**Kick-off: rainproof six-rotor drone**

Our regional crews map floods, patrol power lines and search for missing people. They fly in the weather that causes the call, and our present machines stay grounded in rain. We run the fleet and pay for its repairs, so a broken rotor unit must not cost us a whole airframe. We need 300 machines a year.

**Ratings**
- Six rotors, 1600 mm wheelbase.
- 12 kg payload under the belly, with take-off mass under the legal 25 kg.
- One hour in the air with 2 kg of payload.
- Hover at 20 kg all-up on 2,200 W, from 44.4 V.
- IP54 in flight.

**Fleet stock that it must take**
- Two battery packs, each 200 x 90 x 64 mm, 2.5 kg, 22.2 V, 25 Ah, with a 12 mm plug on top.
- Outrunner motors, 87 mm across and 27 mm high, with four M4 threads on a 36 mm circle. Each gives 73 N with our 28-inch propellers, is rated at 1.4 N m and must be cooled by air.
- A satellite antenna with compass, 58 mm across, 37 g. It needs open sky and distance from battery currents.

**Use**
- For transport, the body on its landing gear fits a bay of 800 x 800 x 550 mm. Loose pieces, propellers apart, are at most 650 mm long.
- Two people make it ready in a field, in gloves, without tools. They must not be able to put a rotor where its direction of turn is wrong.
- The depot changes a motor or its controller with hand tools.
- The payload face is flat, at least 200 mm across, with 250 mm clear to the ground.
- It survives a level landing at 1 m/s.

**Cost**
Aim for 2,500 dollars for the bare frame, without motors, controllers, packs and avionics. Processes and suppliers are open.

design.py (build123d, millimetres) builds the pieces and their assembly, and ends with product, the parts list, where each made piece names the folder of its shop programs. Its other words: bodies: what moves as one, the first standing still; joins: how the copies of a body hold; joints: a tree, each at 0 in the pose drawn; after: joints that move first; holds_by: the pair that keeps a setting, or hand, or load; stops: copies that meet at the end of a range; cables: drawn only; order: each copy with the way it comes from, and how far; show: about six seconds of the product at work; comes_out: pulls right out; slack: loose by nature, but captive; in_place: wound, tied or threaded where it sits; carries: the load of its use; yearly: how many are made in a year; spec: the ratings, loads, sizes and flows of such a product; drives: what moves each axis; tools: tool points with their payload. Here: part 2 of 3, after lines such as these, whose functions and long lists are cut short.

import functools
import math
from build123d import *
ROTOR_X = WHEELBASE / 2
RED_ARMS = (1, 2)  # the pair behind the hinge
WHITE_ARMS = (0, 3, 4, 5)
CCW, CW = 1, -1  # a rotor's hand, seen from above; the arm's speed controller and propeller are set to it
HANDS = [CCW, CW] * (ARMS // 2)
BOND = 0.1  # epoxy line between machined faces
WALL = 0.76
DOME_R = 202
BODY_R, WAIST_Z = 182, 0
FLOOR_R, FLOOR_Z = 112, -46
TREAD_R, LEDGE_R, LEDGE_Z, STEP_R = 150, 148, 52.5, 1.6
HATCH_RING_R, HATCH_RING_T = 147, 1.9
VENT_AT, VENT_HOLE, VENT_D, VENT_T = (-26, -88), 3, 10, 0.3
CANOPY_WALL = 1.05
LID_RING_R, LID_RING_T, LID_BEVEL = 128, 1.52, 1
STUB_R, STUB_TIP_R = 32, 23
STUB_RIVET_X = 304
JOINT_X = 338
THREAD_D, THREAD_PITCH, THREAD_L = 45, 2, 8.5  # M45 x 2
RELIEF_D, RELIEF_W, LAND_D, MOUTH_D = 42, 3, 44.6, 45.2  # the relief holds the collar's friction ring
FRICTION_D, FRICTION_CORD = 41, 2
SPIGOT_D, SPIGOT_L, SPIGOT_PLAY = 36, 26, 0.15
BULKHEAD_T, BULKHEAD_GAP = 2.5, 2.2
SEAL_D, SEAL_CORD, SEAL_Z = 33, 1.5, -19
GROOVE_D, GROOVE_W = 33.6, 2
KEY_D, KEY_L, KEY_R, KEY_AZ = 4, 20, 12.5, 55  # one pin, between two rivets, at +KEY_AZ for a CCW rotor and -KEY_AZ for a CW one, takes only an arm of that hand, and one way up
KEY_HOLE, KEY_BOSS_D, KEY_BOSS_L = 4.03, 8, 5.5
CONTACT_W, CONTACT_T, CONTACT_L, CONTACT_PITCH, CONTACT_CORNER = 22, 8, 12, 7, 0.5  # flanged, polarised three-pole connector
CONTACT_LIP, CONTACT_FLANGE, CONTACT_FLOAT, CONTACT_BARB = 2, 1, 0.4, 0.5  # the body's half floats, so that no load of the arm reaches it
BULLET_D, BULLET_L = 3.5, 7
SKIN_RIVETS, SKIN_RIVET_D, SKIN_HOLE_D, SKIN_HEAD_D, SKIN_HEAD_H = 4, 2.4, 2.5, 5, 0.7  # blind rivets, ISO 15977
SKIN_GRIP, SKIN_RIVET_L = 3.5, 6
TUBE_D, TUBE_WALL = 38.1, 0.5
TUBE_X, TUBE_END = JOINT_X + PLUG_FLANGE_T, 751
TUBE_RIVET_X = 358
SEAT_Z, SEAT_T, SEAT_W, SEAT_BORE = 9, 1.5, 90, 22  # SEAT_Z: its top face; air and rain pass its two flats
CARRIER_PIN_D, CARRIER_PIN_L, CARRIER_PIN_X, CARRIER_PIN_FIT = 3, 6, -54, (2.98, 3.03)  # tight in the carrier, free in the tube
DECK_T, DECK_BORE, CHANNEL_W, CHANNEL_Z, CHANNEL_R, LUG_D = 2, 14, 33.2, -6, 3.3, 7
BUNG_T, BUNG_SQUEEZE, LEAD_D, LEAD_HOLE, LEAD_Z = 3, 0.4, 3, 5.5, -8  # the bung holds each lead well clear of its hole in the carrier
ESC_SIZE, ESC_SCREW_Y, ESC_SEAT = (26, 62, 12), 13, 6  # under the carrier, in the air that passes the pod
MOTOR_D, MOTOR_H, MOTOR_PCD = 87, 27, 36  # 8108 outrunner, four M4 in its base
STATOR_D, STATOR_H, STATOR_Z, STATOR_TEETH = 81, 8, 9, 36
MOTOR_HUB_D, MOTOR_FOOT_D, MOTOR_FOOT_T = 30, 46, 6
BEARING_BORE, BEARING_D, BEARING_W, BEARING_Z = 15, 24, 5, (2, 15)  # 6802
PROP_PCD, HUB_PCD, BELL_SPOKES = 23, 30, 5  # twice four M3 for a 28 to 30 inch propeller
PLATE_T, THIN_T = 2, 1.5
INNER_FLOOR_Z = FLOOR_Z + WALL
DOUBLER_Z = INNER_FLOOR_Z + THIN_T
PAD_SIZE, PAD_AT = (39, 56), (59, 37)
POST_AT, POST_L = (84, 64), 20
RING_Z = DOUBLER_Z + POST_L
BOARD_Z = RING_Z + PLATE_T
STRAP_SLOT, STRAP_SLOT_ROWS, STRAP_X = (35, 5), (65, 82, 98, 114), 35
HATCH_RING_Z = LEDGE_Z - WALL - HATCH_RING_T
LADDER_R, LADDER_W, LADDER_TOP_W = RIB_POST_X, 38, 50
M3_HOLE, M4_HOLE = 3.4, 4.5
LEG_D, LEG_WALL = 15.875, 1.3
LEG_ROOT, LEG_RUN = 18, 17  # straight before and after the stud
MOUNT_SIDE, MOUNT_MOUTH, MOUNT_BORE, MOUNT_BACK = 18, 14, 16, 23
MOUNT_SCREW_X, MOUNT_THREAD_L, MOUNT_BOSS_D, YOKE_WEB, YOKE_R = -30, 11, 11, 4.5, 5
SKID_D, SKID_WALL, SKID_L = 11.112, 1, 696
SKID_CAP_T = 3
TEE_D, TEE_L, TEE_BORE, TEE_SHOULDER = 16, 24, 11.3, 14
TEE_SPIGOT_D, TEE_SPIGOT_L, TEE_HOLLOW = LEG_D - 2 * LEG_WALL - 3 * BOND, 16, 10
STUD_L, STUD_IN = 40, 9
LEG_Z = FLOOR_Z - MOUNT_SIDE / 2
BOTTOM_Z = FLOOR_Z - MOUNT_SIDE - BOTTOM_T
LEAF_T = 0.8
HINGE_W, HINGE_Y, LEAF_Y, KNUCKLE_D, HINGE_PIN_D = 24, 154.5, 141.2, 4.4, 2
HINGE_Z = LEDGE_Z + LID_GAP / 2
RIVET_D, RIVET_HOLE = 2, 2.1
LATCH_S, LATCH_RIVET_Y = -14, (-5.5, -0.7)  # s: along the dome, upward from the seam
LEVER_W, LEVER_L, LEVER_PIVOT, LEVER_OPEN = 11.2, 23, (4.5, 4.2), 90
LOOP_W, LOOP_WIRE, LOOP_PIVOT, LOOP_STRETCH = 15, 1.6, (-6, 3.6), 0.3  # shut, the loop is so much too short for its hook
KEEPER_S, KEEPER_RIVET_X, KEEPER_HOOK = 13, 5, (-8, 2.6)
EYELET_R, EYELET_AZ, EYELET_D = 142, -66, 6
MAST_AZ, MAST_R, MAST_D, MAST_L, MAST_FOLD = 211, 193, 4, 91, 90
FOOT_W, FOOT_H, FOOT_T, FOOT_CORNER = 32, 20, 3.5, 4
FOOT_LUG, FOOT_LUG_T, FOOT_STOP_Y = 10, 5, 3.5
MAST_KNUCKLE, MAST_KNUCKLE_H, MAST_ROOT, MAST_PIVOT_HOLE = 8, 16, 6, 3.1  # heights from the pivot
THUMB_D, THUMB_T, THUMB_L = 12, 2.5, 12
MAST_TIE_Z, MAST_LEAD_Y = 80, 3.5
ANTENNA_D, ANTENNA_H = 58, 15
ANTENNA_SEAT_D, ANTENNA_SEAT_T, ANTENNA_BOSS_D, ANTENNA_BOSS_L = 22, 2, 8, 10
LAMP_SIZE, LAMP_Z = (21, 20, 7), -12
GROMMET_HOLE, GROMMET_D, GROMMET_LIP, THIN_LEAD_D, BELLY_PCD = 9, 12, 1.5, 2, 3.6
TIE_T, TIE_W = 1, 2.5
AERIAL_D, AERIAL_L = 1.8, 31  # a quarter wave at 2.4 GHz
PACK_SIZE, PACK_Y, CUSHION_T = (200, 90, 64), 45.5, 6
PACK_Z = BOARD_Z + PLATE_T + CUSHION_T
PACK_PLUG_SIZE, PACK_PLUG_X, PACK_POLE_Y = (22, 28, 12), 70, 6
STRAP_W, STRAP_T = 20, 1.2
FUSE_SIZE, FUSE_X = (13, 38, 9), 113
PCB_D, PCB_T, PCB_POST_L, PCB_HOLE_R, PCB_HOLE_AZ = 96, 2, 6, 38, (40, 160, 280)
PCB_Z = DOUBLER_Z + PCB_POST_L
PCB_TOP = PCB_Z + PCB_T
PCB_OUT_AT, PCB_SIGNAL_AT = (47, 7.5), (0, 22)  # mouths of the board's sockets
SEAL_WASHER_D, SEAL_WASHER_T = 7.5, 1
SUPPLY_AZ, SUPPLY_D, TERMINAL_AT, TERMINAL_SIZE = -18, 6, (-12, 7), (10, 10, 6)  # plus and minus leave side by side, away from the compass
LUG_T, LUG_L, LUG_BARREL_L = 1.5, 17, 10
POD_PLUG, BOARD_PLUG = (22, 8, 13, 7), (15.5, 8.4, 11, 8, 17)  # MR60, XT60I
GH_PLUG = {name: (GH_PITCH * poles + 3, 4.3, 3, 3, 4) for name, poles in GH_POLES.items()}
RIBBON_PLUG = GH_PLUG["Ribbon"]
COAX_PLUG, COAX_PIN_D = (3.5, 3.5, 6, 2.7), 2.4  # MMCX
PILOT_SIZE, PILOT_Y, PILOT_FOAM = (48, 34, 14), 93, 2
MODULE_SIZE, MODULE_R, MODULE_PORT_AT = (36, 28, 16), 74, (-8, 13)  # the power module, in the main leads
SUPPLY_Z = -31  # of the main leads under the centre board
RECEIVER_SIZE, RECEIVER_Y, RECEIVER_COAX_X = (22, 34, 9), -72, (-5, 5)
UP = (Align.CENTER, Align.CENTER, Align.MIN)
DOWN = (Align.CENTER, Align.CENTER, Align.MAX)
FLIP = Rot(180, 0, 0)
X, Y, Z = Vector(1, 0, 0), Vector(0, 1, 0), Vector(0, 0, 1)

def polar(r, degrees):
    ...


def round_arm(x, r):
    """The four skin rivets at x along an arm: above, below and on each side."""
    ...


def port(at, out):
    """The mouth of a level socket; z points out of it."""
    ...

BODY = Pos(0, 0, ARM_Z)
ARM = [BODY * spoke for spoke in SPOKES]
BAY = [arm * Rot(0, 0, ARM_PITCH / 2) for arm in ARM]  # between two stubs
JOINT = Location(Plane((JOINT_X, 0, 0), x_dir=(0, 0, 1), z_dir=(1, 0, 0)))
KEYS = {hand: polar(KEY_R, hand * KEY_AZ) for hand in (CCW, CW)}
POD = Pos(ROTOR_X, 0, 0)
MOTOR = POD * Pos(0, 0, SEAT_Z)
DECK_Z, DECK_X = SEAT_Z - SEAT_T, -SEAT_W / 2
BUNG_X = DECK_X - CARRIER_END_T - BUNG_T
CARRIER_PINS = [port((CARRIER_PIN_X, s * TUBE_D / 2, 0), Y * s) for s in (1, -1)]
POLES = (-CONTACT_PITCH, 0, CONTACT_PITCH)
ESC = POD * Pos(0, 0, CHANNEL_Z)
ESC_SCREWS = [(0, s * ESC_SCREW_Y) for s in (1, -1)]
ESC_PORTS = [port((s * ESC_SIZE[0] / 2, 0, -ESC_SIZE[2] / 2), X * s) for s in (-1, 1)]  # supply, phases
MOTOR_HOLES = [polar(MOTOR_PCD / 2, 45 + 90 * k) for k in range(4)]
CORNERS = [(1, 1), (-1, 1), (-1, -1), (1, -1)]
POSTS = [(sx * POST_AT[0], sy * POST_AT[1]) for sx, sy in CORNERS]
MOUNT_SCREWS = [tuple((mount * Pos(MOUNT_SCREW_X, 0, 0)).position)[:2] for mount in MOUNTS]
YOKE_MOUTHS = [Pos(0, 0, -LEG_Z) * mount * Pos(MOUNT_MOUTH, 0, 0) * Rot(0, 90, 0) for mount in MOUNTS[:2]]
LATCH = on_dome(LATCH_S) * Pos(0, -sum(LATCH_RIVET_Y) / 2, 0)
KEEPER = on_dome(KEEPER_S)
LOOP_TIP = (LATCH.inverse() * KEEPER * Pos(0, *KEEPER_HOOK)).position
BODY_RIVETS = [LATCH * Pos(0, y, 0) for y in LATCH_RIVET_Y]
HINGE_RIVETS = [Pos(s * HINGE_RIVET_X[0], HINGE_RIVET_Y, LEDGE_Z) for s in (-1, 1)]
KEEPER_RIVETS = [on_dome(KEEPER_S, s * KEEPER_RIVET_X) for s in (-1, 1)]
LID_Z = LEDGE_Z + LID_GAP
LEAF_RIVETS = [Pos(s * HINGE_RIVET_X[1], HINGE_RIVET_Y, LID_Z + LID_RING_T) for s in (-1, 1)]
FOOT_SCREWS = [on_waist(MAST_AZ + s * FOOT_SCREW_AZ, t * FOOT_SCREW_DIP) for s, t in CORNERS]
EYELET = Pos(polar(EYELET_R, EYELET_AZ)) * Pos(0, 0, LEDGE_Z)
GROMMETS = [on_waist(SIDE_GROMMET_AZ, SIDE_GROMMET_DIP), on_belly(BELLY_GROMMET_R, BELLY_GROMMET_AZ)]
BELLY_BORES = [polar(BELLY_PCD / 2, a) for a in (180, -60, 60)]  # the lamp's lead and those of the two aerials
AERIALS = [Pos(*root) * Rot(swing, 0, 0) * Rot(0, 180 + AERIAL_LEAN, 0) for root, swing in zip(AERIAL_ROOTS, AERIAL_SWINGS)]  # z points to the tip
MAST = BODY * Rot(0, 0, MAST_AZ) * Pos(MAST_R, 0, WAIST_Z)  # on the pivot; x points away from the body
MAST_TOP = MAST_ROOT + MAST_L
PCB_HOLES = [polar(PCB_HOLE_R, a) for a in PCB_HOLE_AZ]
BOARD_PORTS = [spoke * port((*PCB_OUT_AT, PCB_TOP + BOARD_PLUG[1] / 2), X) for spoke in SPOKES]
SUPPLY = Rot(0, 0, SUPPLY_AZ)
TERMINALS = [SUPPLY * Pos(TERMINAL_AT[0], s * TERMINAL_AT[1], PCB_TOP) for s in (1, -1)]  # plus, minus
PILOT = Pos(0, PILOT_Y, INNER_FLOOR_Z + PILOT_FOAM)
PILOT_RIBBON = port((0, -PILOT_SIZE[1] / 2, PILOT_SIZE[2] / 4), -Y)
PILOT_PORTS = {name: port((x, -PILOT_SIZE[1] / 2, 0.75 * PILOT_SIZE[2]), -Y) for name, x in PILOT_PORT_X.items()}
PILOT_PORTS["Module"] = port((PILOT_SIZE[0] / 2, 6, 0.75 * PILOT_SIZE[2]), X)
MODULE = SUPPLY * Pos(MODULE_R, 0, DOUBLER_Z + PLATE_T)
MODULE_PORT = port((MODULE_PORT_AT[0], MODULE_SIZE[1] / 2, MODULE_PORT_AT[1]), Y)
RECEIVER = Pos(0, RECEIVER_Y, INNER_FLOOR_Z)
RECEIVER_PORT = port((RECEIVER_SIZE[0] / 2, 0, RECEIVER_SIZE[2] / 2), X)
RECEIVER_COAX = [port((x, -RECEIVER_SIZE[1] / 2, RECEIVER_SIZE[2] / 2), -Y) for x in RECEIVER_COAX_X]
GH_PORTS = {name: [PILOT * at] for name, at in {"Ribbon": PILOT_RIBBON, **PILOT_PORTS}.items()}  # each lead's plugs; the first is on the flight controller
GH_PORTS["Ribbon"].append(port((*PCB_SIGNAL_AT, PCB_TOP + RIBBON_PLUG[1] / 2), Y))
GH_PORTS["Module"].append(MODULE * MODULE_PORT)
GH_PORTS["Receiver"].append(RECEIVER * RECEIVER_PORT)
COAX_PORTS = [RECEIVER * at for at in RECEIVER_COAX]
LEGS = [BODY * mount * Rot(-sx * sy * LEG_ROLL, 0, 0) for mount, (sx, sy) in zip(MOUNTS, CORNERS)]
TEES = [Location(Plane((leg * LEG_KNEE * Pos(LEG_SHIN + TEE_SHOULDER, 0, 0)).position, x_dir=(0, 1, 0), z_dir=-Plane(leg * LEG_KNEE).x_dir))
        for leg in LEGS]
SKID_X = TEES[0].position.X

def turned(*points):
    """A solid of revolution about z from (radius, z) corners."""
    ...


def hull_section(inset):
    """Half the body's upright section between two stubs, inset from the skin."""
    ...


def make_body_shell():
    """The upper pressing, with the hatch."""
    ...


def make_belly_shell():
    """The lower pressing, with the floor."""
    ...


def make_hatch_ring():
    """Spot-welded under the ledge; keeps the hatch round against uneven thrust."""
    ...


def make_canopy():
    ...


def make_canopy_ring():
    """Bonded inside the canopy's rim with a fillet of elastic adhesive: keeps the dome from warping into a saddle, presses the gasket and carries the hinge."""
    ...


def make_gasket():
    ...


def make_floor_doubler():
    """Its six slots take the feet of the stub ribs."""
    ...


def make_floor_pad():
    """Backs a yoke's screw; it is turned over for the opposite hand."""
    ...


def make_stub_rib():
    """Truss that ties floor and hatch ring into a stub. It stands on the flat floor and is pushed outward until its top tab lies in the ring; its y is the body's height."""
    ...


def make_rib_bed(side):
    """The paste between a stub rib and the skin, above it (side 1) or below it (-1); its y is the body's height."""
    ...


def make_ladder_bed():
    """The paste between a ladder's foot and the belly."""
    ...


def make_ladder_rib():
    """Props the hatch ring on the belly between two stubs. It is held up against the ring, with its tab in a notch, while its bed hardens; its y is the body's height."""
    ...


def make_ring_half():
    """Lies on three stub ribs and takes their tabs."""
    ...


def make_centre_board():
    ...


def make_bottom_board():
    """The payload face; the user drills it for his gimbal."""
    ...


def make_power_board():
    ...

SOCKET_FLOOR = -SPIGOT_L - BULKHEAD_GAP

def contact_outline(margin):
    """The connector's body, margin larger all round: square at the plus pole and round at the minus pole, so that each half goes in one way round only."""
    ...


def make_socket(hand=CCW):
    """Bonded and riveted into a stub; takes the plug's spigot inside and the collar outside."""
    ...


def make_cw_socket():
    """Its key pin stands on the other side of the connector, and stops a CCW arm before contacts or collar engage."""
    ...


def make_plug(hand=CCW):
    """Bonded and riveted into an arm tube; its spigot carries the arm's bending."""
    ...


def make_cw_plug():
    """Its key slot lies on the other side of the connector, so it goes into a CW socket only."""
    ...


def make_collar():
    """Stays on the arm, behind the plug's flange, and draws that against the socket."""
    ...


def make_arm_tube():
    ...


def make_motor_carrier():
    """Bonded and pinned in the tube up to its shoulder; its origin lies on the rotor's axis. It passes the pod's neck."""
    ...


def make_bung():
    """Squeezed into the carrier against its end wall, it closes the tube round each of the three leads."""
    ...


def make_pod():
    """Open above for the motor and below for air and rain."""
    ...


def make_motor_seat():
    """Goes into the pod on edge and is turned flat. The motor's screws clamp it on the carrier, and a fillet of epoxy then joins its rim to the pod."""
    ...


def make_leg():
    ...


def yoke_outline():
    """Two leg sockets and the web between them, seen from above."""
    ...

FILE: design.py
def make_leg_yoke():
    """Joins a left and a right leg, so that its web, not the floor, bears their bending."""
    with BuildPart() as yoke:
        extrude(yoke_outline(), amount=MOUNT_SIDE / 2, both=True)
        with Locations(*YOKE_MOUTHS):
            CounterSinkHole(MOUNT_BORE / 2, MOUNT_BORE / 2 + 0.4, MOUNT_MOUTH + LEG_ROOT, counter_sink_angle=90)
        with Locations(*POSTS[:2]):
            Hole(M4_HOLE / 2)
        with Locations(*[(x, y, MOUNT_SIDE / 2) for x, y in MOUNT_SCREWS[:2]]):  # M4
            CounterBoreHole(3.3 / 2, 4 / 2, MOUNT_THREAD_L)
    return yoke.part


def make_skid_tee():
    """Its spigot points up the leg, along z; the skid runs through along x."""
    with BuildPart() as tee:
        with BuildSketch(Plane.YZ):
            Circle(TEE_D / 2)
            Rectangle(TEE_D, TEE_D / 2, align=(Align.CENTER, Align.MIN))
        extrude(amount=TEE_L / 2, both=True)
        Cylinder(LEG_D / 2, TEE_SHOULDER, align=UP)
        Cylinder(TEE_SPIGOT_D / 2, TEE_SHOULDER + TEE_SPIGOT_L, align=UP)
        chamfer(tee.edges().sort_by(Axis.Z)[-1], 0.4)
        Cylinder(TEE_BORE / 2, TEE_L, rotation=(0, 90, 0), mode=Mode.SUBTRACT)
        with Locations((0, 0, TEE_D / 2)):
            Cylinder(TEE_HOLLOW / 2, TEE_SHOULDER + TEE_SPIGOT_L, align=UP, mode=Mode.SUBTRACT)
    return tee.part


def make_skid():
    with BuildPart() as skid:
        with BuildSketch(Plane.XZ):
            Circle(SKID_D / 2)
            Circle(SKID_D / 2 - SKID_WALL, mode=Mode.SUBTRACT)
        extrude(amount=SKID_L / 2, both=True)
    return skid.part


# ================================================================ Antenna mast
FOOT_BACK, FOOT_FACE = BODY_R - FOOT_T - MAST_R, BODY_R + FOOT_T - MAST_R  # from the pivot
FOOT_LUG_Y = -MAST_KNUCKLE / 2 - FOOT_LUG_T


def foot_steps():
    """Saddle, stop and lug, seen from outside, each with the x that it reaches."""
    with BuildSketch() as saddle:
        RectangleRounded(FOOT_W, FOOT_H, FOOT_CORNER)
    with BuildSketch() as stop:
        with Locations((FOOT_LUG_Y, 0)):
            Rectangle(FOOT_STOP_Y - FOOT_LUG_Y, FOOT_LUG, align=(Align.MIN, Align.CENTER))
    with BuildSketch() as lug:
        with Locations((FOOT_LUG_Y, 0)):
            Rectangle(FOOT_LUG_T, FOOT_LUG, align=(Align.MIN, Align.CENTER))
    return [(saddle.sketch, FOOT_FACE), (stop.sketch, -MAST_KNUCKLE / 2), (lug.sketch, FOOT_LUG / 2)]


def make_mast_foot():
    """A saddle that is hollowed to the waist's two curves, bonded and screwed on, with a stop face and a lug for the knuckle; its origin lies on the pivot."""
    with BuildPart() as foot:
        for outline, x in foot_steps():
            extrude(Plane.YZ.offset(FOOT_BACK) * outline, amount=x - FOOT_BACK)
        revolve(Pos(-MAST_R, 0, 0) * Rot(0, 0, 90) * (Plane.XZ * hull_section(-BOND / 2)), axis=Axis((-MAST_R, 0, 0), Z), mode=Mode.SUBTRACT)
        with Locations(*[MAST.inverse() * BODY * at for at in FOOT_SCREWS]):  # M3
            Cylinder(3 / 2, 4 * FOOT_T, mode=Mode.SUBTRACT)
        with Locations(port((0, -MAST_KNUCKLE / 2, 0), Y)):  # M3
            Hole(3 / 2, FOOT_LUG_T)
    return foot.part


def knuckle_outline():
    """Seen along the pivot: the back meets the foot's stop face when the mast stands, and the heel when it lies."""
    with BuildSketch() as outline:
        with Locations((0, -MAST_KNUCKLE / 2)):
            Rectangle(MAST_KNUCKLE, MAST_KNUCKLE / 2 + MAST_KNUCKLE_H, align=(Align.CENTER, Align.MIN))
        fillet(outline.vertices().sort_by(lambda v: v.X + v.Y)[0], MAST_KNUCKLE / 2)
    return outline.sketch


def make_mast_knuckle():
    """The mast is bonded in it, so the compass keeps its heading through every fold."""
    with BuildPart() as knuckle:
        extrude(Plane.XZ * knuckle_outline(), amount=MAST_KNUCKLE / 2, both=True)
        Cylinder(MAST_PIVOT_HOLE / 2, MAST_KNUCKLE, rotation=(90, 0, 0), mode=Mode.SUBTRACT)
        with Locations((0, 0, MAST_KNUCKLE_H)):
            Hole(MAST_D / 2 + BOND / 2, MAST_KNUCKLE_H - MAST_ROOT)
    return knuckle.part


def make_mast():
    with BuildPart() as mast:
        Cylinder(MAST_D / 2, MAST_L, align=UP)
    return mast.part


def make_antenna_seat():
    """Bonded on the mast, which ends at its z = 0."""
    with BuildPart() as seat:
        Cylinder(ANTENNA_SEAT_D / 2, ANTENNA_SEAT_T, align=UP)
        Cylinder(ANTENNA_BOSS_D / 2, ANTENNA_BOSS_L, align=DOWN)
        Cylinder(MAST_D / 2 + BOND / 2, ANTENNA_BOSS_L, align=DOWN, mode=Mode.SUBTRACT)
    return seat.part


# ================================================================ Bought: motor
def make_motor_base():
    with BuildPart() as base:
        Cylinder(MOTOR_FOOT_D / 2, MOTOR_FOOT_T, align=UP)
        Cylinder(MOTOR_HUB_D / 2, BEARING_Z[1] + BEARING_W, align=UP)
        with Locations((0, 0, STATOR_Z + STATOR_H / 2)):
            Cylinder(STATOR_D / 3, STATOR_H / 2)
        Hole(BEARING_D / 2 - 1)
        Cylinder(BEARING_D / 2, BEARING_Z[0] + BEARING_W, align=UP, mode=Mode.SUBTRACT)
        with Locations((0, 0, BEARING_Z[1])):
            Cylinder(BEARING_D / 2, BEARING_W, align=UP, mode=Mode.SUBTRACT)
        with Locations(*MOTOR_HOLES):
            Cylinder(4 / 2, MOTOR_FOOT_T, align=UP, mode=Mode.SUBTRACT)
    return base.part


def make_motor_stator():
    with BuildPart() as stator:
        with BuildSketch(Plane.XY.offset(STATOR_Z)):
            Circle(STATOR_D / 2)
            Circle(STATOR_D / 3, mode=Mode.SUBTRACT)
        extrude(amount=STATOR_H)
        with Locations((0, 0, STATOR_Z + STATOR_H / 2)):
            with PolarLocations(STATOR_D / 2 - 6.5, STATOR_TEETH):  # coils
                Box(9, 3.6, STATOR_H + 5)
    return stator.part


def make_motor_bearing():
    with BuildPart() as bearing:
        Cylinder(BEARING_D / 2, BEARING_W, align=UP)
        Hole(BEARING_BORE / 2)
    return bearing.part


def make_motor_rotor():
    """Bell with magnets, five spokes, propeller face and hollow shaft."""
    shaft, top = BEARING_BORE / 2, BEARING_Z[1] + BEARING_W
    with BuildPart() as rotor:
        with BuildSketch(Plane.XZ):
            Polygon((5, 0.6), (shaft + 1.4, 0.6), (shaft + 1.4, BEARING_Z[0]), (shaft - 0.02, BEARING_Z[0]), (shaft - 0.02, top), (shaft + 1.4, top),
                    (shaft + 1.4, top + 1), (STATOR_D / 2 + 0.5, top + 1), (STATOR_D / 2 + 0.5, STATOR_Z - 2), (MOTOR_D / 2, STATOR_Z - 2),
                    (MOTOR_D / 2, top + 2.5), (MOTOR_D / 2 - 1, top + 3.5), (19, MOTOR_H - 1.5), (18, MOTOR_H), (5, MOTOR_H), align=None)
        revolve(axis=Axis.Z)
        with BuildSketch(Plane.XY.offset(top)) as windows:
            Circle(STATOR_D / 2 - 1)
            Circle(22, mode=Mode.SUBTRACT)
            with PolarLocations(0, BELL_SPOKES):
                Polygon((0, -3), (MOTOR_D / 2, -9), (MOTOR_D / 2, 9), (0, 3), align=None, mode=Mode.SUBTRACT)
            fillet(windows.vertices(), 2)
        extrude(amount=MOTOR_H - top, mode=Mode.SUBTRACT)
        with Locations((0, 0, MOTOR_H)):
            for pcd, start in ((PROP_PCD, 0), (HUB_PCD, 45)):
                with PolarLocations(pcd / 2, 4, start):
                    Hole(3 / 2, 5)
    return rotor.part


# ================================================================ Bought: hinge and latch
def make_hinge_leaf():
    """The leaf on the hatch rim, with the outer knuckles and the pin."""
    with BuildPart() as leaf:
        with BuildSketch(Plane.YZ):
            with Locations((LEAF_Y, LEDGE_Z)):
                Rectangle(HINGE_Y - LEAF_Y, LEAF_T, align=Align.MIN)
            with Locations((HINGE_Y, HINGE_Z)):
                Circle(KNUCKLE_D / 2)
        extrude(amount=HINGE_W / 2, both=True)
        with Locations((0, HINGE_Y, HINGE_Z)):
            Box(HINGE_W / 3 + 0.2, 1.5 * KNUCKLE_D, 2 * KNUCKLE_D, mode=Mode.SUBTRACT)
            Cylinder(HINGE_PIN_D / 2, HINGE_W, rotation=(0, 90, 0))
        with Locations(*HINGE_RIVETS):
            Hole(RIVET_HOLE / 2)
    return leaf.part


def make_canopy_leaf():
    """The leaf under the canopy's ring, with the middle knuckle."""
    with BuildPart() as leaf:
        with Locations((0, LEAF_Y, LID_Z)):
            Box(HINGE_W, HINGE_Y - LEAF_Y - 0.75 * KNUCKLE_D, LEAF_T, align=(Align.CENTER, Align.MIN, Align.MAX))
            Box(HINGE_W / 3, HINGE_Y - LEAF_Y, LEAF_T, align=(Align.CENTER, Align.MIN, Align.MAX))
        with Locations((0, HINGE_Y, HINGE_Z)):
            Cylinder(KNUCKLE_D / 2, HINGE_W / 3, rotation=(0, 90, 0))
            Cylinder(HINGE_PIN_D / 2 + 0.03, HINGE_W, rotation=(0, 90, 0), mode=Mode.SUBTRACT)
        with Locations(*LEAF_RIVETS):
            Hole(RIVET_HOLE / 2)
    return leaf.part


def make_latch_base():
    with BuildPart() as base:
        with Locations((0, -0.75, 0)):
            Box(LEVER_W, 15, LEAF_T, align=UP)
        with BuildSketch(Plane.YZ):  # ears
            with Locations(LEVER_PIVOT):
                Circle(2.2)
                Rectangle(4.4, LEVER_PIVOT[1], align=(Align.CENTER, Align.MAX))
        extrude(amount=LEVER_W / 2 - LEAF_T - 0.1, both=True)
        with Locations((0, LEVER_PIVOT[0], LEAF_T)):
            Box(LEVER_W - 4 * LEAF_T, 6, 8, align=UP, mode=Mode.SUBTRACT)
        with Locations((0, *LEVER_PIVOT)):
            Cylinder(1, LEVER_W + 1, rotation=(0, 90, 0))
        with Locations(*[(0, y, 0) for y in LATCH_RIVET_Y]):
            Hole(RIVET_HOLE / 2)
    return base.part

def make_latch_lever():
    """A channel that lies on the base when the loop's pull has passed under its pin."""
    y, z = LEVER_PIVOT
    with BuildPart() as lever:
        with BuildSketch(Plane.YZ):
            Polygon((y, z - 3.2), (y, z + 3.2), (y - LEVER_L + 6, z + 3.2), (y - LEVER_L, z + 0.5), (y - LEVER_L, z - 0.5),
                    (y - 13, LEAF_T), (y - 6, LEAF_T), align=None)
            with Locations(LEVER_PIVOT):
                Circle(3.2)
                Circle(1.03, mode=Mode.SUBTRACT)
            with Locations(LOOP_PIVOT):
                Circle(LOOP_WIRE / 2 + 0.03, mode=Mode.SUBTRACT)
        extrude(amount=LEVER_W / 2, both=True)
        with BuildSketch(Plane.YZ):
            Polygon((y + 4, 0), (y + 4, z + 2.2), (y - LEVER_L + 6, z + 2.2), (y - LEVER_L, z - 0.5), (y - LEVER_L, 0), align=None)
        extrude(amount=LEVER_W / 2 - LEAF_T, both=True, mode=Mode.SUBTRACT)
    return lever.part


def make_latch_loop():
    pivot, tip, half, stub = Vector(0, *LOOP_PIVOT), LOOP_TIP, Vector(LOOP_W / 2, 0, 0), Vector(LEVER_W / 2 - 2 * LEAF_T, 0, 0)
    with BuildPart() as loop:
        with BuildLine() as wire:
            FilletPolyline(pivot + stub, pivot + half, tip + half, tip - half, pivot - half, pivot - stub, radius=1.5)
        with BuildSketch(Plane(pivot + stub, z_dir=(1, 0, 0))):
            Circle(LOOP_WIRE / 2)
        sweep(path=wire.line)
    return loop.part


def make_keeper():
    curl = KEEPER_HOOK[1] - LEAF_T
    centre = (KEEPER_HOOK[0] - LOOP_WIRE / 2 + LOOP_STRETCH + curl, KEEPER_HOOK[1])
    with BuildPart() as keeper:
        with BuildSketch(Plane.YZ):
            with Locations(centre):
                Circle(curl + LEAF_T)
                Circle(curl, mode=Mode.SUBTRACT)
                Rectangle(8, 8, align=(Align.MIN, Align.CENTER), mode=Mode.SUBTRACT)
            Rectangle(-centre[0], LEAF_T, align=(Align.MAX, Align.MIN))
        extrude(amount=4, both=True)
        with BuildPart(mode=Mode.PRIVATE) as plate:  # dished to the dome
            with BuildSketch():
                SlotOverall(2 * KEEPER_RIVET_X + 7, 7)
                with GridLocations(2 * KEEPER_RIVET_X, 0, 2, 1):
                    Circle(RIVET_HOLE / 2 + 0.03, mode=Mode.SUBTRACT)
            extrude(amount=2 * LEAF_T, both=True)
            with Locations(Pos(0, 0, -DOME_R) * Rot(90, 0, 0) * Rot(0, 0, -90)):
                Sphere(DOME_R + LEAF_T, mode=Mode.INTERSECT)
                Sphere(DOME_R, mode=Mode.SUBTRACT)
        add(plate.part)
    return keeper.part


# ================================================================ Bought: electrics
def make_case(size, radius=2):
    """A potted or cased unit, standing on z = 0."""
    with BuildPart() as case:
        with BuildSketch():
            RectangleRounded(*size[:2], radius)
        extrude(amount=size[2])
    return case.part


def make_lead_plug(size):
    """Its grip stands on z = 0, and its nose, keyed by one cut corner, points down."""
    width, thickness, grip, nose = size[:4]
    with BuildPart() as plug:
        Box(width, thickness, grip, align=UP)
        with BuildSketch() as key:
            Rectangle(width - 1.6, thickness - 1.6)
            chamfer(key.vertices().sort_by(lambda v: v.X + v.Y)[-1], thickness / 4)
        extrude(amount=-nose)
    return plug.part


def make_board_socket(size):
    """Its mouth lies on z = 0."""
    with BuildPart() as socket:
        Box(*size[:2], size[4], align=DOWN)
        add(make_lead_plug(size), mode=Mode.SUBTRACT)
    return socket.part


def make_coax_plug():
    """Its grip stands on z = 0, and its nose points down."""
    d, _, grip, nose = COAX_PLUG
    return turned((0, -nose), (COAX_PIN_D / 2, -nose), (COAX_PIN_D / 2, 0), (d / 2, 0), (d / 2, grip), (0, grip))


def make_unit(size, *sockets):
    """A cased unit with its sockets, each a plug and its place."""
    with BuildPart() as unit:
        add(make_case(size))
        for plug, place in sockets:
            with Locations(place):
                add(plug, mode=Mode.SUBTRACT)
    return unit.part


def make_speed_controller():
    """Its back lies on z = 0, and its ribbed heat sink looks down."""
    with BuildPart() as case:
        Box(*ESC_SIZE, align=DOWN)
        with Locations((0, 0, -ESC_SIZE[2])):
            with GridLocations(4, 0, 5, 1):
                Box(2, ESC_SIZE[1], 4, mode=Mode.SUBTRACT)
        with Locations(*[Pos(*at, -ESC_SIZE[2]) * FLIP for at in ESC_SCREWS]):
            CounterBoreHole(3.2 / 2, 6.2 / 2, ESC_SIZE[2] - ESC_SEAT)
        with Locations(*ESC_PORTS):
            add(make_lead_plug(POD_PLUG), mode=Mode.SUBTRACT)
    return case.part


def make_terminal():
    with BuildPart() as terminal:
        Box(*TERMINAL_SIZE, align=UP)
        Hole(5 / 2)
    return terminal.part


def make_cable_lug():
    """Its eye lies on z = 0, and its barrel points along x."""
    with BuildPart() as lug:
        with BuildSketch():
            Circle(TERMINAL_SIZE[0] / 2)
            Rectangle(LUG_L - LUG_BARREL_L, SUPPLY_D, align=(Align.MIN, Align.CENTER))
            Circle(5.3 / 2, mode=Mode.SUBTRACT)
        extrude(amount=LUG_T)
        with BuildSketch(Plane.YZ.offset(LUG_L)):
            with Locations((0, LUG_T / 2)):
                Circle(SUPPLY_D / 2 + 0.5)
        extrude(amount=-LUG_BARREL_L)
    return lug.part


def make_pack():
    with BuildPart() as pack:
        add(make_case(PACK_SIZE, 4))
        with Locations((PACK_PLUG_X, 0, PACK_SIZE[2])):  # its socket
            Box(*PACK_PLUG_SIZE, align=(Align.MAX, Align.CENTER, Align.MIN))
        with BuildSketch(Plane.YZ.offset(PACK_PLUG_X)):
            with Locations(*[(s * PACK_POLE_Y, PACK_SIZE[2] + PACK_PLUG_SIZE[2] / 2) for s in (-1, 1)]):
                Circle(4)
        extrude(amount=-15, mode=Mode.SUBTRACT)
    return pack.part


def make_pack_plug():
    with BuildPart() as plug:
        Box(*PACK_PLUG_SIZE, align=(Align.MIN, Align.CENTER, Align.MIN))
        with BuildSketch(Plane.YZ):
            with Locations(*[(s * PACK_POLE_Y, PACK_PLUG_SIZE[2] / 2) for s in (-1, 1)]):
                Circle(4)
        extrude(amount=-14)
    return plug.part


def make_strap():
    """Round both packs and through two slots of the centre board."""
    slot, side, top = STRAP_SLOT_ROWS[2] - STRAP_SLOT[1] / 2, PACK_Y + PACK_SIZE[1] / 2, PACK_Z + PACK_SIZE[2]
    inside = [(-slot, BOARD_Z), (slot, BOARD_Z), (slot, PACK_Z), (side, top), (-side, top), (-slot, PACK_Z)]
    with BuildPart() as strap:
        with BuildSketch(Plane.YZ):
            Polygon(*inside, align=None)
            offset(amount=STRAP_T)
            Polygon(*inside, align=None, mode=Mode.SUBTRACT)
        extrude(amount=STRAP_W / 2, both=True)
    return strap.part


def make_contact(pins):
    """One half of the coupling's connector: its body stands on z = 0, with the flange and the mating face below."""
    side, catch, root = CONTACT_T / 2, BULKHEAD_T + BOND, CONTACT_L - 1
    with BuildPart() as half:
        with BuildSketch():
            add(contact_outline(0))
        extrude(amount=CONTACT_L)
        with BuildSketch():
            add(contact_outline(CONTACT_LIP))
        extrude(amount=-CONTACT_FLANGE)
        with Locations(*[(x, 0, -CONTACT_FLANGE) for x in POLES]):
            if pins:
                Cylinder(BULLET_D / 2, BULLET_L, align=DOWN)
            else:
                Cylinder(BULLET_D / 2 + 0.02, BULLET_L, align=UP, mode=Mode.SUBTRACT)
        if not pins:  # two sprung latches catch behind the bulkhead
            with Locations(*[(0, s * side, catch) for s in (1, -1)]):
                Box(CONTACT_PITCH, side, root - catch, align=UP, mode=Mode.SUBTRACT)
            tip = side + CONTACT_FLOAT + CONTACT_BARB
            with BuildSketch(Plane.YZ):
                Polygon((side - 1, root), (tip - 1, catch + BOND), (tip, catch + BOND), (side, root), align=None)
                mirror(about=Plane.YZ)
            extrude(amount=CONTACT_PITCH / 2 - 0.5, both=True)
    return half.part


def make_antenna():
    with BuildPart() as antenna:
        with BuildSketch(Plane.XZ):
            with BuildLine():
                Polyline((0, ANTENNA_H), (0, 0), (ANTENNA_D / 2 - 3, 0), (ANTENNA_D / 2, 2), (ANTENNA_D / 2, 4))
                TangentArc((0, ANTENNA_H), (ANTENNA_D / 2, 4), tangent=(1, 0))
            make_face()
        revolve(axis=Axis.Z)
    return antenna.part


def make_lamp():
    """Status lamp; its foam pad takes the body's curve."""
    with BuildPart() as lamp:
        with BuildSketch(Plane.XZ.offset(BODY_R + LAMP_SIZE[2] - 1)) as face:
            with Locations((0, LAMP_Z)):
                RectangleRounded(*LAMP_SIZE[:2], 3)
        extrude(amount=-2 * LAMP_SIZE[2])
        with Locations(Plane.XZ.offset(BODY_R + LAMP_SIZE[2] - 1)):
            with Locations((0, LAMP_Z)):
                Cone(6, 4.5, 1.5, align=UP)
        revolve(Plane.XZ * hull_section(-BOND / 2), axis=Axis.Z, mode=Mode.SUBTRACT)
    return lamp.part


# ================================================================ Bought: small hardware
def make_button_screw(d, length):
    head_r, head_h = 0.94 * d, 0.55 * d
    with BuildPart() as screw:
        with BuildSketch(Plane.XZ):
            with BuildLine():
                Polyline((0.4 * d, head_h), (0, head_h), (0, -length), (d / 2, -length), (d / 2, 0), (head_r, 0), (head_r, 0.08 * d))
                RadiusArc((0.4 * d, head_h), (head_r, 0.08 * d), d)
            make_face()
        revolve(axis=Axis.Z)
        with BuildSketch(Plane.XY.offset(head_h)):
            RegularPolygon(0.31 * d, 6, major_radius=False)
        extrude(amount=-0.35 * d, mode=Mode.SUBTRACT)
    return screw.part


def make_thumb_screw():
    with BuildPart() as screw:
        with BuildSketch():
            Circle(THUMB_D / 2)
            with PolarLocations(THUMB_D / 2, 12):  # knurl
                Circle(0.6, mode=Mode.SUBTRACT)
        extrude(amount=THUMB_T)
        Cylinder(3 / 2, THUMB_L, align=DOWN)
    return screw.part


def make_hexagon(flats, d, length):
    """A nut or a threaded spacer."""
    with BuildPart() as nut:
        with BuildSketch():
            RegularPolygon(flats / 2, 6, major_radius=False)
            Circle(d / 2, mode=Mode.SUBTRACT)
        extrude(amount=length)
    return nut.part


def make_lock_nut(flats, d):
    with BuildPart() as nut:
        add(make_hexagon(flats, d, 0.8 * d))
        Cylinder(flats / 2 - 0.2, d + 1, align=UP)
        Hole(d / 2)
    return nut.part


def make_rod(d, length, align):
    with BuildPart() as rod:
        Cylinder(d / 2, length, align=align)
        chamfer(rod.edges().filter_by(GeomType.CIRCLE), d / 10)
    return rod.part


def make_washer(bore, d, t):
    return turned((bore / 2, 0), (d / 2, 0), (d / 2, t), (bore / 2, t))


def make_rivet(grip):
    r, h = RIVET_D / 2, 0.6 * RIVET_D
    return turned((0, h), (0.7 * r, 0.92 * h), (1.4 * r, h / 2), (1.75 * r, 0), (r, 0), (r, -grip), (1.75 * r, -grip),
                  (1.4 * r, -grip - h / 2), (0.7 * r, -grip - 0.92 * h), (0, -grip - h))


def make_blind_rivet(grip):
    """As set: a low dome with the mandrel's bore, and the bulb behind the grip."""
    r, head, bore = SKIN_RIVET_D / 2, SKIN_HEAD_D / 2, 0.3 * SKIN_RIVET_D
    with BuildPart() as rivet:
        with BuildSketch(Plane.XZ):
            with BuildLine():
                Polyline((bore, SKIN_HEAD_H), (bore, -r), (0, -r), (0, -grip - 2 * r), (r, -grip - 2 * r), (1.6 * r, -grip - r), (1.6 * r, -grip),
                         (r, -grip), (r, 0), (head, 0))
                TangentArc((bore, SKIN_HEAD_H), (head, 0), tangent=(1, 0))
            make_face()
        revolve(axis=Axis.Z)
    return rivet.part


def make_eyelet():
    # it lies outside the gasket, so its lower end is closed
    shank = EYELET_D / 2 - BOND / 2
    return turned((0, -3.4), (shank - 0.6, -3.4), (shank - 0.6, 0.5), (4.5, 0.5), (4.5, 0), (shank, 0), (shank, -4), (0, -4))


def make_grommet(bore, places):
    """It has a bore of its own for each lead."""
    hole, lip, barb, back = GROMMET_HOLE / 2, GROMMET_D / 2, GROMMET_HOLE / 2 + 0.7, -WALL - GROMMET_LIP
    with BuildPart() as grommet:
        add(turned((0, GROMMET_LIP), (lip, GROMMET_LIP), (lip, 0), (hole, 0), (hole, -WALL), (barb, -WALL), (hole - 0.3, back), (0, back)))
        with Locations(*places):
            Hole(bore / 2)
    return grommet.part


def make_lead_tie():
    """Drawn tight round the three belly leads, inside the grommet, against a pull from below."""
    bore = (BELLY_PCD + THIN_LEAD_D) / 2
    return turned((bore, 0), (bore + TIE_T, 0), (bore + TIE_T, -TIE_W), (bore, -TIE_W))


def make_mast_tie():
    """Round the mast and the antenna's lead."""
    with BuildPart() as tie:
        with BuildSketch():
            with Locations((0, MAST_LEAD_Y / 2)):
                SlotCenterToCenter(MAST_LEAD_Y, MAST_D + 2 * TIE_T, rotation=90)
                SlotCenterToCenter(MAST_LEAD_Y, MAST_D, rotation=90, mode=Mode.SUBTRACT)
        extrude(amount=TIE_W)
    return tie.part


def make_vent():
    return turned((0, 0), (VENT_D / 2, 0), (VENT_D / 2, VENT_T), (0, VENT_T))


def make_o_ring(groove_d, bore_d, cord):
    """As fitted, midway between the groove's floor and the bore."""
    with BuildPart() as ring:
        Torus((groove_d + bore_d) / 4, cord / 2)
    return ring.part


def make_skid_cap():
    """Its two ribs are 0.5 larger than the tube's bore."""
    core, rib = SKID_D / 2 - SKID_WALL - 0.2, SKID_D / 2 - SKID_WALL + 0.25
    return turned((0, -10), (core - 0.3, -10), (rib, -7), (rib, -6), (core, -6), (rib, -3), (rib, -2), (core, -2), (core, 0),
                  (SKID_D / 2, 0), (SKID_D / 2, SKID_CAP_T - 1), (SKID_D / 2 - 1, SKID_CAP_T), (0, SKID_CAP_T))


UPRIGHT = Rot(90, 0, 0) * Pos(0, 0, -PLATE_T / 2)  # a rib in the plane of its stub
ACROSS = Location(Plane.YZ.offset(LADDER_R))  # a ladder square to its bay
FOOT_HEAD_Z = -WALL - BOND  # a screw's head bears with its rim on the hollow inside of the waist

if __name__ == "__main__":
    stub_rib, ladder_rib, ring_half, floor_pad = make_stub_rib(), make_ladder_rib(), make_ring_half(), make_floor_pad()
    upper_bed, lower_bed, ladder_bed = make_rib_bed(1), make_rib_bed(-1), make_ladder_bed()
    socket, cw_socket, plug, cw_plug, collar = make_socket(), make_cw_socket(), make_plug(), make_cw_plug(), make_collar()
    seal, friction_ring = make_o_ring(GROOVE_D, SPIGOT_D, SEAL_CORD), make_o_ring(RELIEF_D, MOUTH_D, FRICTION_CORD)
    arm_tube, carrier, bung, pod, motor_seat = make_arm_tube(), make_motor_carrier(), make_bung(), make_pod(), make_motor_seat()
    motor_base, motor_stator, motor_bearing, motor_rotor = make_motor_base(), make_motor_stator(), make_motor_bearing(), make_motor_rotor()
    leg, leg_yoke, skid_tee, skid, skid_cap = make_leg(), make_leg_yoke(), make_skid_tee(), make_skid(), make_skid_cap()
    short_screw, mount_screw, terminal_screw = make_button_screw(4, 10), make_button_screw(4, 12), make_button_screw(5, 6)
    esc_screw, pcb_screw, carrier_pin = make_button_screw(3, 12), make_button_screw(3, 16), make_rod(CARRIER_PIN_D, CARRIER_PIN_L, UP)
    foot_screw, pcb_nut, seal_washer = make_button_screw(3, 5), make_lock_nut(5.5, 3), make_washer(3.1, SEAL_WASHER_D, SEAL_WASHER_T)
    post, pcb_post, stud, lock_nut, washer = make_hexagon(7, 4, POST_L), make_hexagon(5.5, 3, PCB_POST_L), make_rod(4, STUD_L, DOWN), make_lock_nut(7, 4), make_washer(4.3, 9, 0.8)
    key_pin, contact_socket, contact_plug = make_rod(KEY_D, KEY_L, UP), make_contact(pins=False), make_contact(pins=True)
    body_rivet, hinge_rivet, skin_rivet = make_rivet(WALL + LEAF_T), make_rivet(WALL + LEAF_T + HATCH_RING_T), make_blind_rivet(SKIN_GRIP)
    keeper_rivet, leaf_rivet = make_rivet(CANOPY_WALL + LEAF_T), make_rivet(LID_RING_T + LEAF_T)
    speed_controller, pack, pack_plug, strap = make_speed_controller(), make_pack(), make_pack_plug(), make_strap()
    pad, aerial, coax_plug = make_case((PACK_SIZE[0] - 50, PACK_SIZE[1] - 20, CUSHION_T)), make_rod(AERIAL_D, AERIAL_L, UP), make_coax_plug()
    pod_plug, board_plug, gh_plug = make_lead_plug(POD_PLUG), make_lead_plug(BOARD_PLUG), {name: make_lead_plug(size) for name, size in GH_PLUG.items()}
    board_socket, terminal, cable_lug = make_board_socket(BOARD_PLUG), make_terminal(), make_cable_lug()

    assembly = Compound(children=[
        BODY * make_body_shell(),  # Body shell-1
        BODY * make_belly_shell(),  # Belly shell-1
        BODY * Pos(0, 0, HATCH_RING_Z) * make_hatch_ring(),  # Hatch ring-1
        BODY * Pos(*VENT_AT, INNER_FLOOR_Z) * make_vent(),  # Vent-1
        BODY * Pos(0, 0, INNER_FLOOR_Z) * make_floor_doubler(),  # Floor doubler-1
        *[BODY * Pos(sx * PAD_AT[0], sy * PAD_AT[1], DOUBLER_Z + PLATE_T / 2) * Rot(90 - 90 * sy, 90 - 90 * sx, 0) * Pos(0, 0, -PLATE_T / 2) * floor_pad for sx, sy in CORNERS],  # Floor pad
        *[arm * UPRIGHT * stub_rib for arm in ARM],  # Stub rib
        *[bay * ACROSS * ladder_rib for bay in BAY],  # Ladder rib
        *[arm * Rot(90, 0, 0) * upper_bed for arm in ARM],  # Upper bed
        *[arm * Rot(90, 0, 0) * lower_bed for arm in ARM],  # Lower bed
        *[bay * ladder_bed for bay in BAY],  # Ladder bed
        *[BODY * Rot(0, 0, a) * Pos(0, 0, RING_Z) * ring_half for a in (0, 180)],  # Ring half
        BODY * Pos(0, 0, BOARD_Z) * make_centre_board(),  # Centre board-1
        BODY * Pos(0, 0, BOTTOM_Z) * make_bottom_board(),  # Bottom board-1
        *[BODY * Pos(*at, DOUBLER_Z) * post for at in POSTS],  # Post
        *[BODY * Pos(*at, DOUBLER_Z + STUD_IN) * stud for at in POSTS],  # Stud
        *[BODY * Pos(*at, BOTTOM_Z) * FLIP * washer for at in POSTS],  # Washer
        *[BODY * Pos(*at, BOTTOM_Z - 0.8) * FLIP * lock_nut for at in POSTS],  # Lock nut
        *[BODY * Pos(*at, BOARD_Z + PLATE_T) * short_screw for at in POSTS],  # Board screw
        *[BODY * Pos(*at, DOUBLER_Z + PLATE_T) * mount_screw for at in MOUNT_SCREWS],  # Mount screw
        *[BODY * Pos(0, 0, LEG_Z) * Rot(0, 0, a) * leg_yoke for a in (0, 180)],  # Leg yoke
        *[at * leg for at in LEGS],  # Leg
        *[at * skid_tee for at in TEES],  # Skid tee
        *[Pos(s * SKID_X, 0, TEE_D / 2) * skid for s in (1, -1)],  # Skid
        *[Pos(sx * SKID_X, sy * SKID_L / 2, TEE_D / 2) * Rot(-90 * sy, 0, 0) * skid_cap for sx, sy in CORNERS],  # Skid cap
        *[arm * JOINT * socket for arm, hand in zip(ARM, HANDS) if hand == CCW],  # Socket
        *[arm * JOINT * cw_socket for arm, hand in zip(ARM, HANDS) if hand == CW],  # CW socket
        *[arm * JOINT * Pos(KEYS[hand] + Z * (SOCKET_FLOOR - BULKHEAD_T - KEY_BOSS_L)) * key_pin for arm, hand in zip(ARM, HANDS)],  # Key pin
        *[arm * JOINT * Pos(0, 0, SOCKET_FLOOR) * FLIP * contact_socket for arm in ARM],  # Feed socket
        *[arm * at * skin_rivet for arm in ARM for at in round_arm(STUB_RIVET_X, STUB_TIP_R)],  # Stub rivet
        *[arm * JOINT * Pos(0, 0, -THREAD_L - RELIEF_W / 2) * friction_ring for arm in ARM],  # Friction ring
        *[arm * JOINT * plug for arm, hand in zip(ARM, HANDS) if hand == CCW],  # Plug
        *[arm * JOINT * cw_plug for arm, hand in zip(ARM, HANDS) if hand == CW],  # CW plug
        *[arm * JOINT * Pos(0, 0, SEAL_Z) * seal for arm in ARM],  # Seal
        *[arm * JOINT * Pos(0, 0, -SPIGOT_L) * contact_plug for arm in ARM],  # Feed plug
        *[arm * JOINT * collar for arm in ARM],  # Collar
        *[arm * at * skin_rivet for arm in ARM for at in round_arm(TUBE_RIVET_X, TUBE_D / 2)],  # Arm rivet
        *[ARM[k] * Pos(TUBE_X, 0, 0) * arm_tube for k in WHITE_ARMS],  # White tube
        *[ARM[k] * Pos(TUBE_X, 0, 0) * arm_tube for k in RED_ARMS],  # Red tube
        *[arm * POD * carrier for arm in ARM],  # Motor carrier
        *[arm * POD * at * FLIP * carrier_pin for arm in ARM for at in CARRIER_PINS],  # Carrier pin
        *[arm * POD * Location(Plane.YZ.offset(BUNG_X)) * bung for arm in ARM],  # Bung
        *[ARM[k] * POD * pod for k in WHITE_ARMS],  # White pod
        *[ARM[k] * POD * pod for k in RED_ARMS],  # Red pod
        *[arm * MOTOR * Pos(0, 0, -SEAT_T) * motor_seat for arm in ARM],  # Motor seat
        *[arm * MOTOR * motor_base for arm in ARM],  # Motor base
        *[arm * MOTOR * motor_stator for arm in ARM],  # Motor stator
        *[arm * MOTOR * Pos(0, 0, z) * motor_bearing for arm in ARM for z in BEARING_Z],  # Motor bearing
        *[arm * MOTOR * motor_rotor for arm in ARM],  # Motor rotor
        *[arm * POD * Pos(at.X, at.Y, DECK_Z - DECK_T) * FLIP * short_screw for arm in ARM for at in MOTOR_HOLES],  # Motor screw
        *[arm * ESC * speed_controller for arm in ARM],  # Speed controller
        *[arm * ESC * Pos(*at, -ESC_SEAT) * FLIP * esc_screw for arm in ARM for at in ESC_SCREWS],  # Controller screw
        *[arm * ESC * ESC_PORTS[0] * pod_plug for arm in ARM],  # Controller plug
        *[arm * ESC * ESC_PORTS[1] * pod_plug for arm in ARM],  # Phase plug
        BODY * make_canopy(),  # Canopy-1
        BODY * Pos(0, 0, LID_Z) * make_canopy_ring(),  # Canopy ring-1
        BODY * Pos(0, 0, LEDGE_Z) * make_gasket(),  # Gasket-1
        BODY * make_hinge_leaf(),  # Rim leaf-1
        BODY * make_canopy_leaf(),  # Canopy leaf-1
        BODY * LATCH * make_latch_base(),  # Latch base-1
        BODY * LATCH * make_latch_lever(),  # Latch lever-1
        BODY * LATCH * make_latch_loop(),  # Latch loop-1
        BODY * KEEPER * make_keeper(),  # Keeper-1
        *[BODY * at * Pos(0, 0, LEAF_T) * body_rivet for at in BODY_RIVETS],  # Body rivet
        *[BODY * at * Pos(0, 0, LEAF_T) * hinge_rivet for at in HINGE_RIVETS],  # Hinge rivet
        *[BODY * at * Pos(0, 0, LEAF_T) * keeper_rivet for at in KEEPER_RIVETS],  # Keeper rivet
        *[BODY * at * leaf_rivet for at in LEAF_RIVETS],  # Leaf rivet
        BODY * EYELET * make_eyelet(),  # Eyelet-1
        MAST * make_mast_foot(),  # Mast foot-1
        *[BODY * at * Pos(0, 0, FOOT_HEAD_Z) * FLIP * foot_screw for at in FOOT_SCREWS],  # Foot screw
        MAST * make_mast_knuckle(),  # Mast knuckle-1
        MAST * port((0, MAST_KNUCKLE / 2, 0), Y) * make_thumb_screw(),  # Mast screw-1
        MAST * Pos(0, 0, MAST_ROOT) * make_mast(),  # Mast-1
        MAST * Pos(0, 0, MAST_TIE_Z) * make_mast_tie(),  # Mast tie-1
        MAST * Pos(0, 0, MAST_TOP) * make_antenna_seat(),  # Antenna seat-1
        MAST * Pos(0, 0, MAST_TOP + ANTENNA_SEAT_T) * make_antenna(),  # Antenna-1
        BODY * make_lamp(),  # Status lamp-1
        BODY * GROMMETS[0] * make_grommet(LEAD_D, [(0, 0)]),  # Side grommet-1
        BODY * GROMMETS[1] * make_grommet(THIN_LEAD_D, BELLY_BORES),  # Belly grommet-1
        BODY * GROMMETS[1] * Pos(0, 0, -WALL - GROMMET_LIP) * make_lead_tie(),  # Lead tie-1
        *[BODY * at * aerial for at in AERIALS],  # Aerial
        *[BODY * Pos(at.X, at.Y, DOUBLER_Z) * pcb_post for at in PCB_HOLES],  # Board spacer
        BODY * Pos(0, 0, PCB_Z) * make_power_board(),  # Power board-1
        *[BODY * Pos(at.X, at.Y, FLOOR_Z) * FLIP * seal_washer for at in PCB_HOLES],  # Sealing washer

        *[BODY * Pos(at.X, at.Y, FLOOR_Z - SEAL_WASHER_T) * FLIP * pcb_screw for at in PCB_HOLES],  # Spacer screw
        *[BODY * Pos(at.X, at.Y, PCB_TOP) * pcb_nut for at in PCB_HOLES],  # Board nut
        *[BODY * at * board_socket for at in BOARD_PORTS],  # Board socket
        *[BODY * at * board_plug for at in BOARD_PORTS],  # Board plug
        *[BODY * at * terminal for at in TERMINALS],  # Terminal
        *[BODY * at * Pos(0, 0, TERMINAL_SIZE[2]) * cable_lug for at in TERMINALS],  # Cable lug
        *[BODY * at * Pos(0, 0, TERMINAL_SIZE[2] + LUG_T) * terminal_screw for at in TERMINALS],  # Terminal screw
        BODY * GH_PORTS["Ribbon"][1] * make_board_socket(RIBBON_PLUG),  # Ribbon socket-1
        *[BODY * at * gh_plug["Ribbon"] for at in GH_PORTS["Ribbon"]],  # Ribbon plug
        *[BODY * at * gh_plug["Module"] for at in GH_PORTS["Module"]],  # Module plug
        *[BODY * at * gh_plug["Receiver"] for at in GH_PORTS["Receiver"]],  # Receiver plug
        BODY * GH_PORTS["Antenna"][0] * gh_plug["Antenna"],  # Antenna plug-1
        BODY * GH_PORTS["Lamp"][0] * gh_plug["Lamp"],  # Lamp plug-1
        *[BODY * at * coax_plug for at in COAX_PORTS],  # Aerial plug
        BODY * Pos(0, PILOT_Y, INNER_FLOOR_Z) * make_case((*PILOT_SIZE[:2], PILOT_FOAM)),  # Damper pad-1
        BODY * PILOT * make_unit(PILOT_SIZE, (gh_plug["Ribbon"], PILOT_RIBBON), *((gh_plug[name], at) for name, at in PILOT_PORTS.items())),  # Flight controller-1
        BODY * MODULE * make_unit(MODULE_SIZE, (gh_plug["Module"], MODULE_PORT)),  # Power module-1
        BODY * RECEIVER * make_unit(RECEIVER_SIZE, (gh_plug["Receiver"], RECEIVER_PORT), *((coax_plug, at) for at in RECEIVER_COAX)),  # Receiver-1
        *[BODY * Pos(0, s * PACK_Y, PACK_Z - CUSHION_T) * pad for s in (1, -1)],  # Battery pad
        *[BODY * Pos(0, s * PACK_Y, PACK_Z) * pack for s in (1, -1)],  # Battery pack
        *[BODY * Pos(PACK_PLUG_X, s * PACK_Y, PACK_Z + PACK_SIZE[2]) * pack_plug for s in (1, -1)],  # Battery plug
        BODY * Pos(FUSE_X, 0, PACK_Z + PACK_SIZE[2] + (PACK_PLUG_SIZE[2] - FUSE_SIZE[2]) / 2) * make_case(FUSE_SIZE),  # Main fuse-1
        *[BODY * Pos(s * STRAP_X, 0, 0) * strap for s in (1, -1)],  # Battery strap
    ])


# ================================================================ Wiring
def lead(d, finish, body, place, points, start, end):
    """A cable through points of the frame place, leaving along start and arriving along end; a point given as a Plane sets the way there too."""
    at = [p.origin if isinstance(p, Plane) else Vector(*p) for p in points]
    ways = [Vector(*start), *(p.z_dir if isinstance(p, Plane) else (b - a).normalized() + (c - b).normalized()
                              for p, a, b, c in zip(points[1:], at, at[1:], at[2:])), Vector(*end)]
    turn, bodies = Location((0, 0, 0), place.orientation), [body] * len(at) if isinstance(body, str) else body
    return {"d": d, "finish": finish, "through": [
        [on, [round(v, 2) for v in (place * Pos(p)).position], [round(v, 3) for v in (turn * Pos(w.normalized())).position]]
        for on, p, w in zip(bodies, at, ways, strict=True)]}


POLE_X, POLE_Z = PACK_PLUG_X + PACK_PLUG_SIZE[0], PACK_Z + PACK_SIZE[2] + PACK_PLUG_SIZE[2] / 2
UNDER_BOARD = RING_Z - 1.5
FEED_FINISHES = ("red rubber", "white plastic", "black rubber")  # plus, screened throttle line, minus


def through(place, side, depth, heading):
    """A point of the frame place, depth along its z, and the lead's way there in that frame."""
    origin = (place * Pos(*side, depth)).position
    return Plane(origin, z_dir=(place * Pos(*side, depth) * Pos(heading)).position - origin)


def tail(place, size, across=0):
    """Where a lead leaves its plug."""
    return (place * Pos(across, 0, size[2])).position


def drive_leads(k):
    """Supply and throttle from the power board through the coupling to the speed controller of arm k, and its phases to the motor."""
    arm, supply, phases, beside = ARM[k], ESC * ESC_PORTS[0], ESC * ESC_PORTS[1], PCB_OUT_AT[1]
    bung, turn_r = ROTOR_X + BUNG_X, (SEAT_Z + MOTOR_FOOT_T / 2 - phases.position.Z) / 2
    return [*(lead(LEAD_D, finish, "frame", arm, [tail(BOARD_PORTS[0], BOARD_PLUG, z / 2), Plane((118, beside + z / 2, -31.5), z_dir=X), (165, beside + z / 2, -16 + z / 2),
                                                  (215, beside + z / 4, z), (260, 2, z), (JOINT_X + SOCKET_FLOOR - CONTACT_L, 0, z)], X, X)
              for finish, z in zip(FEED_FINISHES, POLES)),
            *(lead(LEAD_D, finish, f"arm {k + 1}", arm, [(JOINT_X - SPIGOT_L + CONTACT_L, 0, y), Plane((420, 0, y), z_dir=X), Plane((680, y, LEAD_Z), z_dir=X),
                                                         *(Plane((x, y, LEAD_Z), z_dir=X) for x in (bung, ROTOR_X + DECK_X)), tail(supply, POD_PLUG, -y)], X, X)
              for finish, y in zip(FEED_FINISHES, POLES)),
            *(lead(LEAD_D, "black rubber", f"arm {k + 1}", arm, [tail(phases, POD_PLUG, y), through(phases, (y, turn_r), POD_PLUG[2] + turn_r, Y),
                                                                 through(phases, (0.7 * y, 2 * turn_r), POD_PLUG[2], -Z),
                                                                 (ROTOR_X + MOTOR_FOOT_D / 2, 0.7 * y, SEAT_Z + MOTOR_FOOT_T / 2)], X, -X) for y in POLES)]


def supply_leads():
    """The two packs in series through the fuse. Plus runs back beside that link, then side by side with minus round the centre board's edge, through the power module to the terminals."""
    outer, inner, lug_z = PACK_Y + PACK_POLE_Y, PACK_Y - PACK_POLE_Y, PCB_TOP + TERMINAL_SIZE[2] + LUG_T / 2

    def to_module(s):
        y = s * SUPPLY_D / 2
        return [through(SUPPLY, (149, y), -5, -Z), through(SUPPLY, (123, y), SUPPLY_Z, -X), through(SUPPLY, (MODULE_R + MODULE_SIZE[0] / 2, y), SUPPLY_Z, -X)]

    def from_module(s):
        y = s * SUPPLY_D / 2
        return [(MODULE_R - MODULE_SIZE[0] / 2, y, SUPPLY_Z), Plane((28, y, lug_z), z_dir=-X), (TERMINAL_AT[0] + LUG_L, s * TERMINAL_AT[1], lug_z)]

    inward = polar(-1, SUPPLY_AZ)
    return [lead(SUPPLY_D, "red rubber", "frame", BODY, [(POLE_X, outer, POLE_Z), Plane((123, 18, POLE_Z), z_dir=-Y), (124, -8, POLE_Z - 3), (132, -34, 34), *to_module(1)], X, inward),
            lead(SUPPLY_D, "black rubber", "frame", BODY, [(POLE_X, -outer, POLE_Z), (120, -47, 45), *to_module(-1)], X, inward),
            *(lead(SUPPLY_D, finish, "frame", BODY * SUPPLY, from_module(s), -X, -X) for s, finish in ((1, "red rubber"), (-1, "black rubber"))),
            *(lead(SUPPLY_D, "red rubber", "frame", BODY, [(POLE_X, s * inner, POLE_Z), (FUSE_X, s * FUSE_SIZE[1] / 2, POLE_Z)], X, -Y * s) for s in (1, -1))]
